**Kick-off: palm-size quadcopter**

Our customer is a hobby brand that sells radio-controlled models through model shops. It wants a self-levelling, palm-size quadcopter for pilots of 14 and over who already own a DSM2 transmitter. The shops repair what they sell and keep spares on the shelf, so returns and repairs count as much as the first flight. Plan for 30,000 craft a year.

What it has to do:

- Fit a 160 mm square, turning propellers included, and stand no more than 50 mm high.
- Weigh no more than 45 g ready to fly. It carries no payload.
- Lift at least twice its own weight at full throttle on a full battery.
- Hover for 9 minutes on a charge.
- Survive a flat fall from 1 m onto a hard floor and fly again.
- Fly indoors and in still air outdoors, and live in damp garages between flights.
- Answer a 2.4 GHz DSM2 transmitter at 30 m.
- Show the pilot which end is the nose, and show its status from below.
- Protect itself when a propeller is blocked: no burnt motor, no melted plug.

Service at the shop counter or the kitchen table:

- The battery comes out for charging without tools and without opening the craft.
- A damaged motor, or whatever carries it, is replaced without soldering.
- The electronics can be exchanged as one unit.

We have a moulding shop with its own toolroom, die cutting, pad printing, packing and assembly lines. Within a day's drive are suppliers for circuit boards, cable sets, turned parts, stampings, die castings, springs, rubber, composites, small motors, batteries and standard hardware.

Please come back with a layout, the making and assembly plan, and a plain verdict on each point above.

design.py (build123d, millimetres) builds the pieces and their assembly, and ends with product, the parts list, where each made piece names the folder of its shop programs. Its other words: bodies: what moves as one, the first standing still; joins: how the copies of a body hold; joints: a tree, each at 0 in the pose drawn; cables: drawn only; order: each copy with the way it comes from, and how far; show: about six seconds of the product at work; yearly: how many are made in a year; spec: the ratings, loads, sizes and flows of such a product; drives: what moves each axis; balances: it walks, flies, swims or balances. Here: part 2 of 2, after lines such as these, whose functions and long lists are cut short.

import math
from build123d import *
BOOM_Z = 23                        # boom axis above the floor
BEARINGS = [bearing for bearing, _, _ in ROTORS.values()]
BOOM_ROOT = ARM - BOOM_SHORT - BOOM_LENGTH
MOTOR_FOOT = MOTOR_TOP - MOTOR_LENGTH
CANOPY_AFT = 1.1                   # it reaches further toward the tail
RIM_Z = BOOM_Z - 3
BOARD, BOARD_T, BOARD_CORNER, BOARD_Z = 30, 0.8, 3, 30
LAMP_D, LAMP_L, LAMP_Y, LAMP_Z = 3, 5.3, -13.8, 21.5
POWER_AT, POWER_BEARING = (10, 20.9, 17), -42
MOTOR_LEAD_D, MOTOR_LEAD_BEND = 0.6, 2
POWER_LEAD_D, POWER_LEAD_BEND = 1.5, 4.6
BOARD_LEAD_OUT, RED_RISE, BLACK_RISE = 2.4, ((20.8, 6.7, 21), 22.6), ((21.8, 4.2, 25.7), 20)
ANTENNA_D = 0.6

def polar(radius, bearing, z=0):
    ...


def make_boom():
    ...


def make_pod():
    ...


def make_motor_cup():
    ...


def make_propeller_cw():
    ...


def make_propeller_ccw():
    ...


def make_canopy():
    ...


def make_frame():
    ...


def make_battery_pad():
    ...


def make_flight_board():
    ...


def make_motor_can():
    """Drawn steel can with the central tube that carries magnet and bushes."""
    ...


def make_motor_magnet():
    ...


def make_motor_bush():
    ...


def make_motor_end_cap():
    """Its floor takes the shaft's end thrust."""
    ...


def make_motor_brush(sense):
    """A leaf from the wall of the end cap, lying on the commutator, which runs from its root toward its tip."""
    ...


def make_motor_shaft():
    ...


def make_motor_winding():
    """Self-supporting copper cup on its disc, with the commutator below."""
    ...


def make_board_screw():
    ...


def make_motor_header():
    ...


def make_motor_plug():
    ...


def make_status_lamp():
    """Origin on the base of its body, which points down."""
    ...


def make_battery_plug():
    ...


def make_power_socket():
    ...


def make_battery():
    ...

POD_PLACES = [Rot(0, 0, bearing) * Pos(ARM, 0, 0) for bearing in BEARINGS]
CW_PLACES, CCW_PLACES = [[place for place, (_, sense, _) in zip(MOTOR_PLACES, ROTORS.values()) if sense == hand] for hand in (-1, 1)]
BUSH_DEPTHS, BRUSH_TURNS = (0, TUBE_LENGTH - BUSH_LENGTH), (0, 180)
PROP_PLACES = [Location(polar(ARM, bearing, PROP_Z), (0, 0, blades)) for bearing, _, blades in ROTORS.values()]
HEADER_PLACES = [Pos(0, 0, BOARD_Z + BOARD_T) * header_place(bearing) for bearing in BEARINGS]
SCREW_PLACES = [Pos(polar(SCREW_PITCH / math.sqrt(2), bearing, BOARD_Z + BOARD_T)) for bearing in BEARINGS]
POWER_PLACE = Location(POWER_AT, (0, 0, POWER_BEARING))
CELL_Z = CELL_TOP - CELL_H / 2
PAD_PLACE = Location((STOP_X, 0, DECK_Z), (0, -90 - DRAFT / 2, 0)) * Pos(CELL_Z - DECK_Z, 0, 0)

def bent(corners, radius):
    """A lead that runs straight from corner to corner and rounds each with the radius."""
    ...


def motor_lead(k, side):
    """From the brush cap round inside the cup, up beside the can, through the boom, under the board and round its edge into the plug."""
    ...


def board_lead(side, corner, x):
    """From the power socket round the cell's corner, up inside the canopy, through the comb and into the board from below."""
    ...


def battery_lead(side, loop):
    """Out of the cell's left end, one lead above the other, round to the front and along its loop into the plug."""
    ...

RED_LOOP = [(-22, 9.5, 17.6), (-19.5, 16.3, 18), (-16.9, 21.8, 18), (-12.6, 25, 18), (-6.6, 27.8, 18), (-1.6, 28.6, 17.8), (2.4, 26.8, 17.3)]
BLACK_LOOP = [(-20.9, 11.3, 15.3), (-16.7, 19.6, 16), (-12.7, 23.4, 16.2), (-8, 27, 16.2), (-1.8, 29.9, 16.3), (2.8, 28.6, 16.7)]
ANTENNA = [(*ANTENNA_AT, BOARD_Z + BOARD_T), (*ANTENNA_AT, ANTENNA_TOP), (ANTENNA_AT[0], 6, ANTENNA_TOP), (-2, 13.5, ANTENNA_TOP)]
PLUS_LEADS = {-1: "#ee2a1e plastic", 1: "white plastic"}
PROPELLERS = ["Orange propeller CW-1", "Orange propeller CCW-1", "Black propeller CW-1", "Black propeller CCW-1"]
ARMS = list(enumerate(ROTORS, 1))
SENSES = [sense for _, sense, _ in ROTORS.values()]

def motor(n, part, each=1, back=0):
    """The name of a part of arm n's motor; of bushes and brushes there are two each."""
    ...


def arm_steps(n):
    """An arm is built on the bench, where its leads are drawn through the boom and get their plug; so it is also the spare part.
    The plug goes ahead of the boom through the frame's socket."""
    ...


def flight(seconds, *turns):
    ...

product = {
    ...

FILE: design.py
    # VBAT, 3.7 V (3.2 to 4.2): cell (8.75 A, 17.5 in bursts) -> 22 AWG pair -> power plugs (9 A, 15 in bursts) -> 22 AWG pair -> J5. Pulling the plug is the hard stop.
    #   It carries 7.2 A at full throttle, 8.8 A with all four at their limit, and 12.8 A at most for the milliseconds before that acts.
    # +3V0, 60 mA: regulator U4 -> controller U1, gyro and accelerometer U2 (I2C), DSM2 radio U3 (SPI) with its wire antenna on J6, watchdog U5, status lamp D5.
    # Motors: front left Q1/J1, front right Q2/J2, rear right Q3/J3, rear left Q4/J4; 28 AWG FEP leads through each boom, 3 A plugs, plus on pin 2 of each.
    #   U1 reads each motor's current on its shunt (R31 to R34) and shortens the pulses to hold it to 2.2 A, which is 2.7 A r.m.s. with the rotor blocked.
    #   It cuts a motor that stays at this limit for 0.2 s, by when the winding is 11 K warmer, and blinks the lamp.
    #   Watchdog U5 resets U1 if the firmware hangs. Resistors then hold Q1 to Q4 off, and the motors start again only from closed throttle.
    # Leads end on the face of a plug, cell or brush cap; the crimped contacts and tabs behind it are left out
    "cables": [
        *[{"d": MOTOR_LEAD_D, "finish": finish, "through": motor_lead(k, side)} for k, sense in enumerate(SENSES) for side, finish in ((1, PLUS_LEADS[sense]), (-1, "black plastic"))],
        {"d": POWER_LEAD_D, "finish": "#ee2a1e plastic", "through": battery_lead(-1, RED_LOOP)},
        {"d": POWER_LEAD_D, "finish": "black plastic", "through": battery_lead(1, BLACK_LOOP)},
        {"d": POWER_LEAD_D, "finish": "#ee2a1e plastic", "through": board_lead(-1, *RED_RISE)},
        {"d": POWER_LEAD_D, "finish": "black plastic", "through": board_lead(1, *BLACK_RISE)},
        {"d": ANTENNA_D, "finish": "grey plastic", "through": bent(ANTENNA, 4)},
    ],
    "order": [
        {"put": ["Centre frame-1"]},
        {"put": ["Battery pad-1"], "path": [[-3, 0, 0], [0, 0, -15]]},
        *[step for n, _ in ARMS for step in arm_steps(n)],
        {"group": "controller", "steps": [{"put": ["Flight board-1"]}, {"put": [f"Motor header-{n}" for n, _ in ARMS], "from": [0, 0, 1], "travel": 8},
                                          {"put": ["Status lamp-1"], "from": [0, 0, -1], "travel": 8}]},
        {"put": ["@controller"], "from": [0, 0, 1], "travel": 20},
        {"put": [f"Board screw-{n}" for n, _ in ARMS], "from": [0, 0, 1], "travel": 10},
        # each plug came with its arm and hangs on that arm's leads until now
        {"put": [f"Motor plug-{n}" for n, _ in ARMS], "from": [0, 0, 1], "travel": 6},
        # the power socket comes on the board's leads and hangs by them from the comb, as the battery plug comes on the cell's
        {"put": ["Power socket-1"], "from": [0, 0, -1], "travel": 15},
        {"put": PROPELLERS, "from": [0, 0, 1], "travel": 10},
        {"put": ["Canopy-1"], "from": [0, 0, 1], "travel": 25},
        {"put": ["Battery-1"], "from": [-1, 0, 0], "travel": 45},
        {"put": ["Battery plug-1"], "from": list(polar(-1, POWER_BEARING)), "travel": 8},
    ],
    "show": [{"light": True, "seconds": 0.3}, flight(0.8, 1, 1, 1, 1), flight(1.2, 5, 5, 5, 5), flight(1, 7, 7, 9, 9), flight(1, 11, 9, 11, 13), flight(1, 15, 11, 15, 15), flight(0.9, 16, 12, 16, 16)],
    # hover takes 7 W; each rotor lifts 0.22 N at full throttle on a full cell, against 0.09 N of weight
    "spec": {"grams": 38, "volts": 3.7, "watts": 7, "run_hours": 0.15, "loads": [{"on": motor(n, "can"), "newtons": 0.22, "way": [0, 0, 1]} for n, _ in ARMS]},
}

if __name__ == "__main__":
    boom, pod, cup = make_boom(), make_pod(), make_motor_cup()
    clockwise, anticlockwise = make_propeller_cw(), make_propeller_ccw()
    can, magnet, bush, end_cap = make_motor_can(), make_motor_magnet(), make_motor_bush(), make_motor_end_cap()
    brush_cw, brush_ccw = make_motor_brush(-1), make_motor_brush(1)
    shaft, winding = make_motor_shaft(), make_motor_winding()
    header, plug, screw = make_motor_header(), make_motor_plug(), make_board_screw()
    assembly = Compound(children=[
        Location() * make_frame(),  # Centre frame-1
        Location((0, -CANOPY_AFT, RIM_Z)) * make_canopy(),  # Canopy-1
        *[Rot(0, 0, bearing) * Pos(BOOM_ROOT, 0, BOOM_Z) * boom for bearing in BEARINGS],  # Boom
        *[place * pod for place in POD_PLACES],  # Pod
        *[place * Pos(0, 0, MOTOR_FOOT) * cup for place in POD_PLACES],  # Motor cup
        *[place * can for place in CW_PLACES],  # Motor can
        *[place * magnet for place in CW_PLACES],  # Motor magnet
        *[place * Pos(0, 0, -depth) * bush for place in CW_PLACES for depth in BUSH_DEPTHS],  # Motor bush
        *[place * end_cap for place in CW_PLACES],  # Motor end cap
        *[place * Rot(0, 0, turn) * brush_cw for place in CW_PLACES for turn in BRUSH_TURNS],  # Motor brush
        *[place * shaft for place in CW_PLACES],  # Motor shaft
        *[place * winding for place in CW_PLACES],  # Motor winding
        *[place * can for place in CCW_PLACES],  # Motor can CCW
        *[place * magnet for place in CCW_PLACES],  # Motor magnet CCW
        *[place * Pos(0, 0, -depth) * bush for place in CCW_PLACES for depth in BUSH_DEPTHS],  # Motor bush CCW
        *[place * end_cap for place in CCW_PLACES],  # Motor end cap CCW
        *[place * Rot(0, 0, turn) * brush_ccw for place in CCW_PLACES for turn in BRUSH_TURNS],  # Motor brush CCW
        *[place * shaft for place in CCW_PLACES],  # Motor shaft CCW
        *[place * winding for place in CCW_PLACES],  # Motor winding CCW
        PROP_PLACES[0] * clockwise,  # Orange propeller CW-1
        PROP_PLACES[1] * anticlockwise,  # Orange propeller CCW-1
        PROP_PLACES[2] * clockwise,  # Black propeller CW-1
        PROP_PLACES[3] * anticlockwise,  # Black propeller CCW-1
        Location((0, 0, BOARD_Z)) * make_flight_board(),  # Flight board-1
        *[place * screw for place in SCREW_PLACES],  # Board screw
        *[place * header for place in HEADER_PLACES],  # Motor header
        *[place * plug for place in HEADER_PLACES],  # Motor plug
        Location((0, LAMP_Y, LAMP_Z)) * make_status_lamp(),  # Status lamp-1
        PAD_PLACE * make_battery_pad(),  # Battery pad-1
        Location((0, 0, CELL_Z)) * make_battery(),  # Battery-1
        POWER_PLACE * make_battery_plug(),  # Battery plug-1
        POWER_PLACE * make_power_socket(),  # Power socket-1
    ])
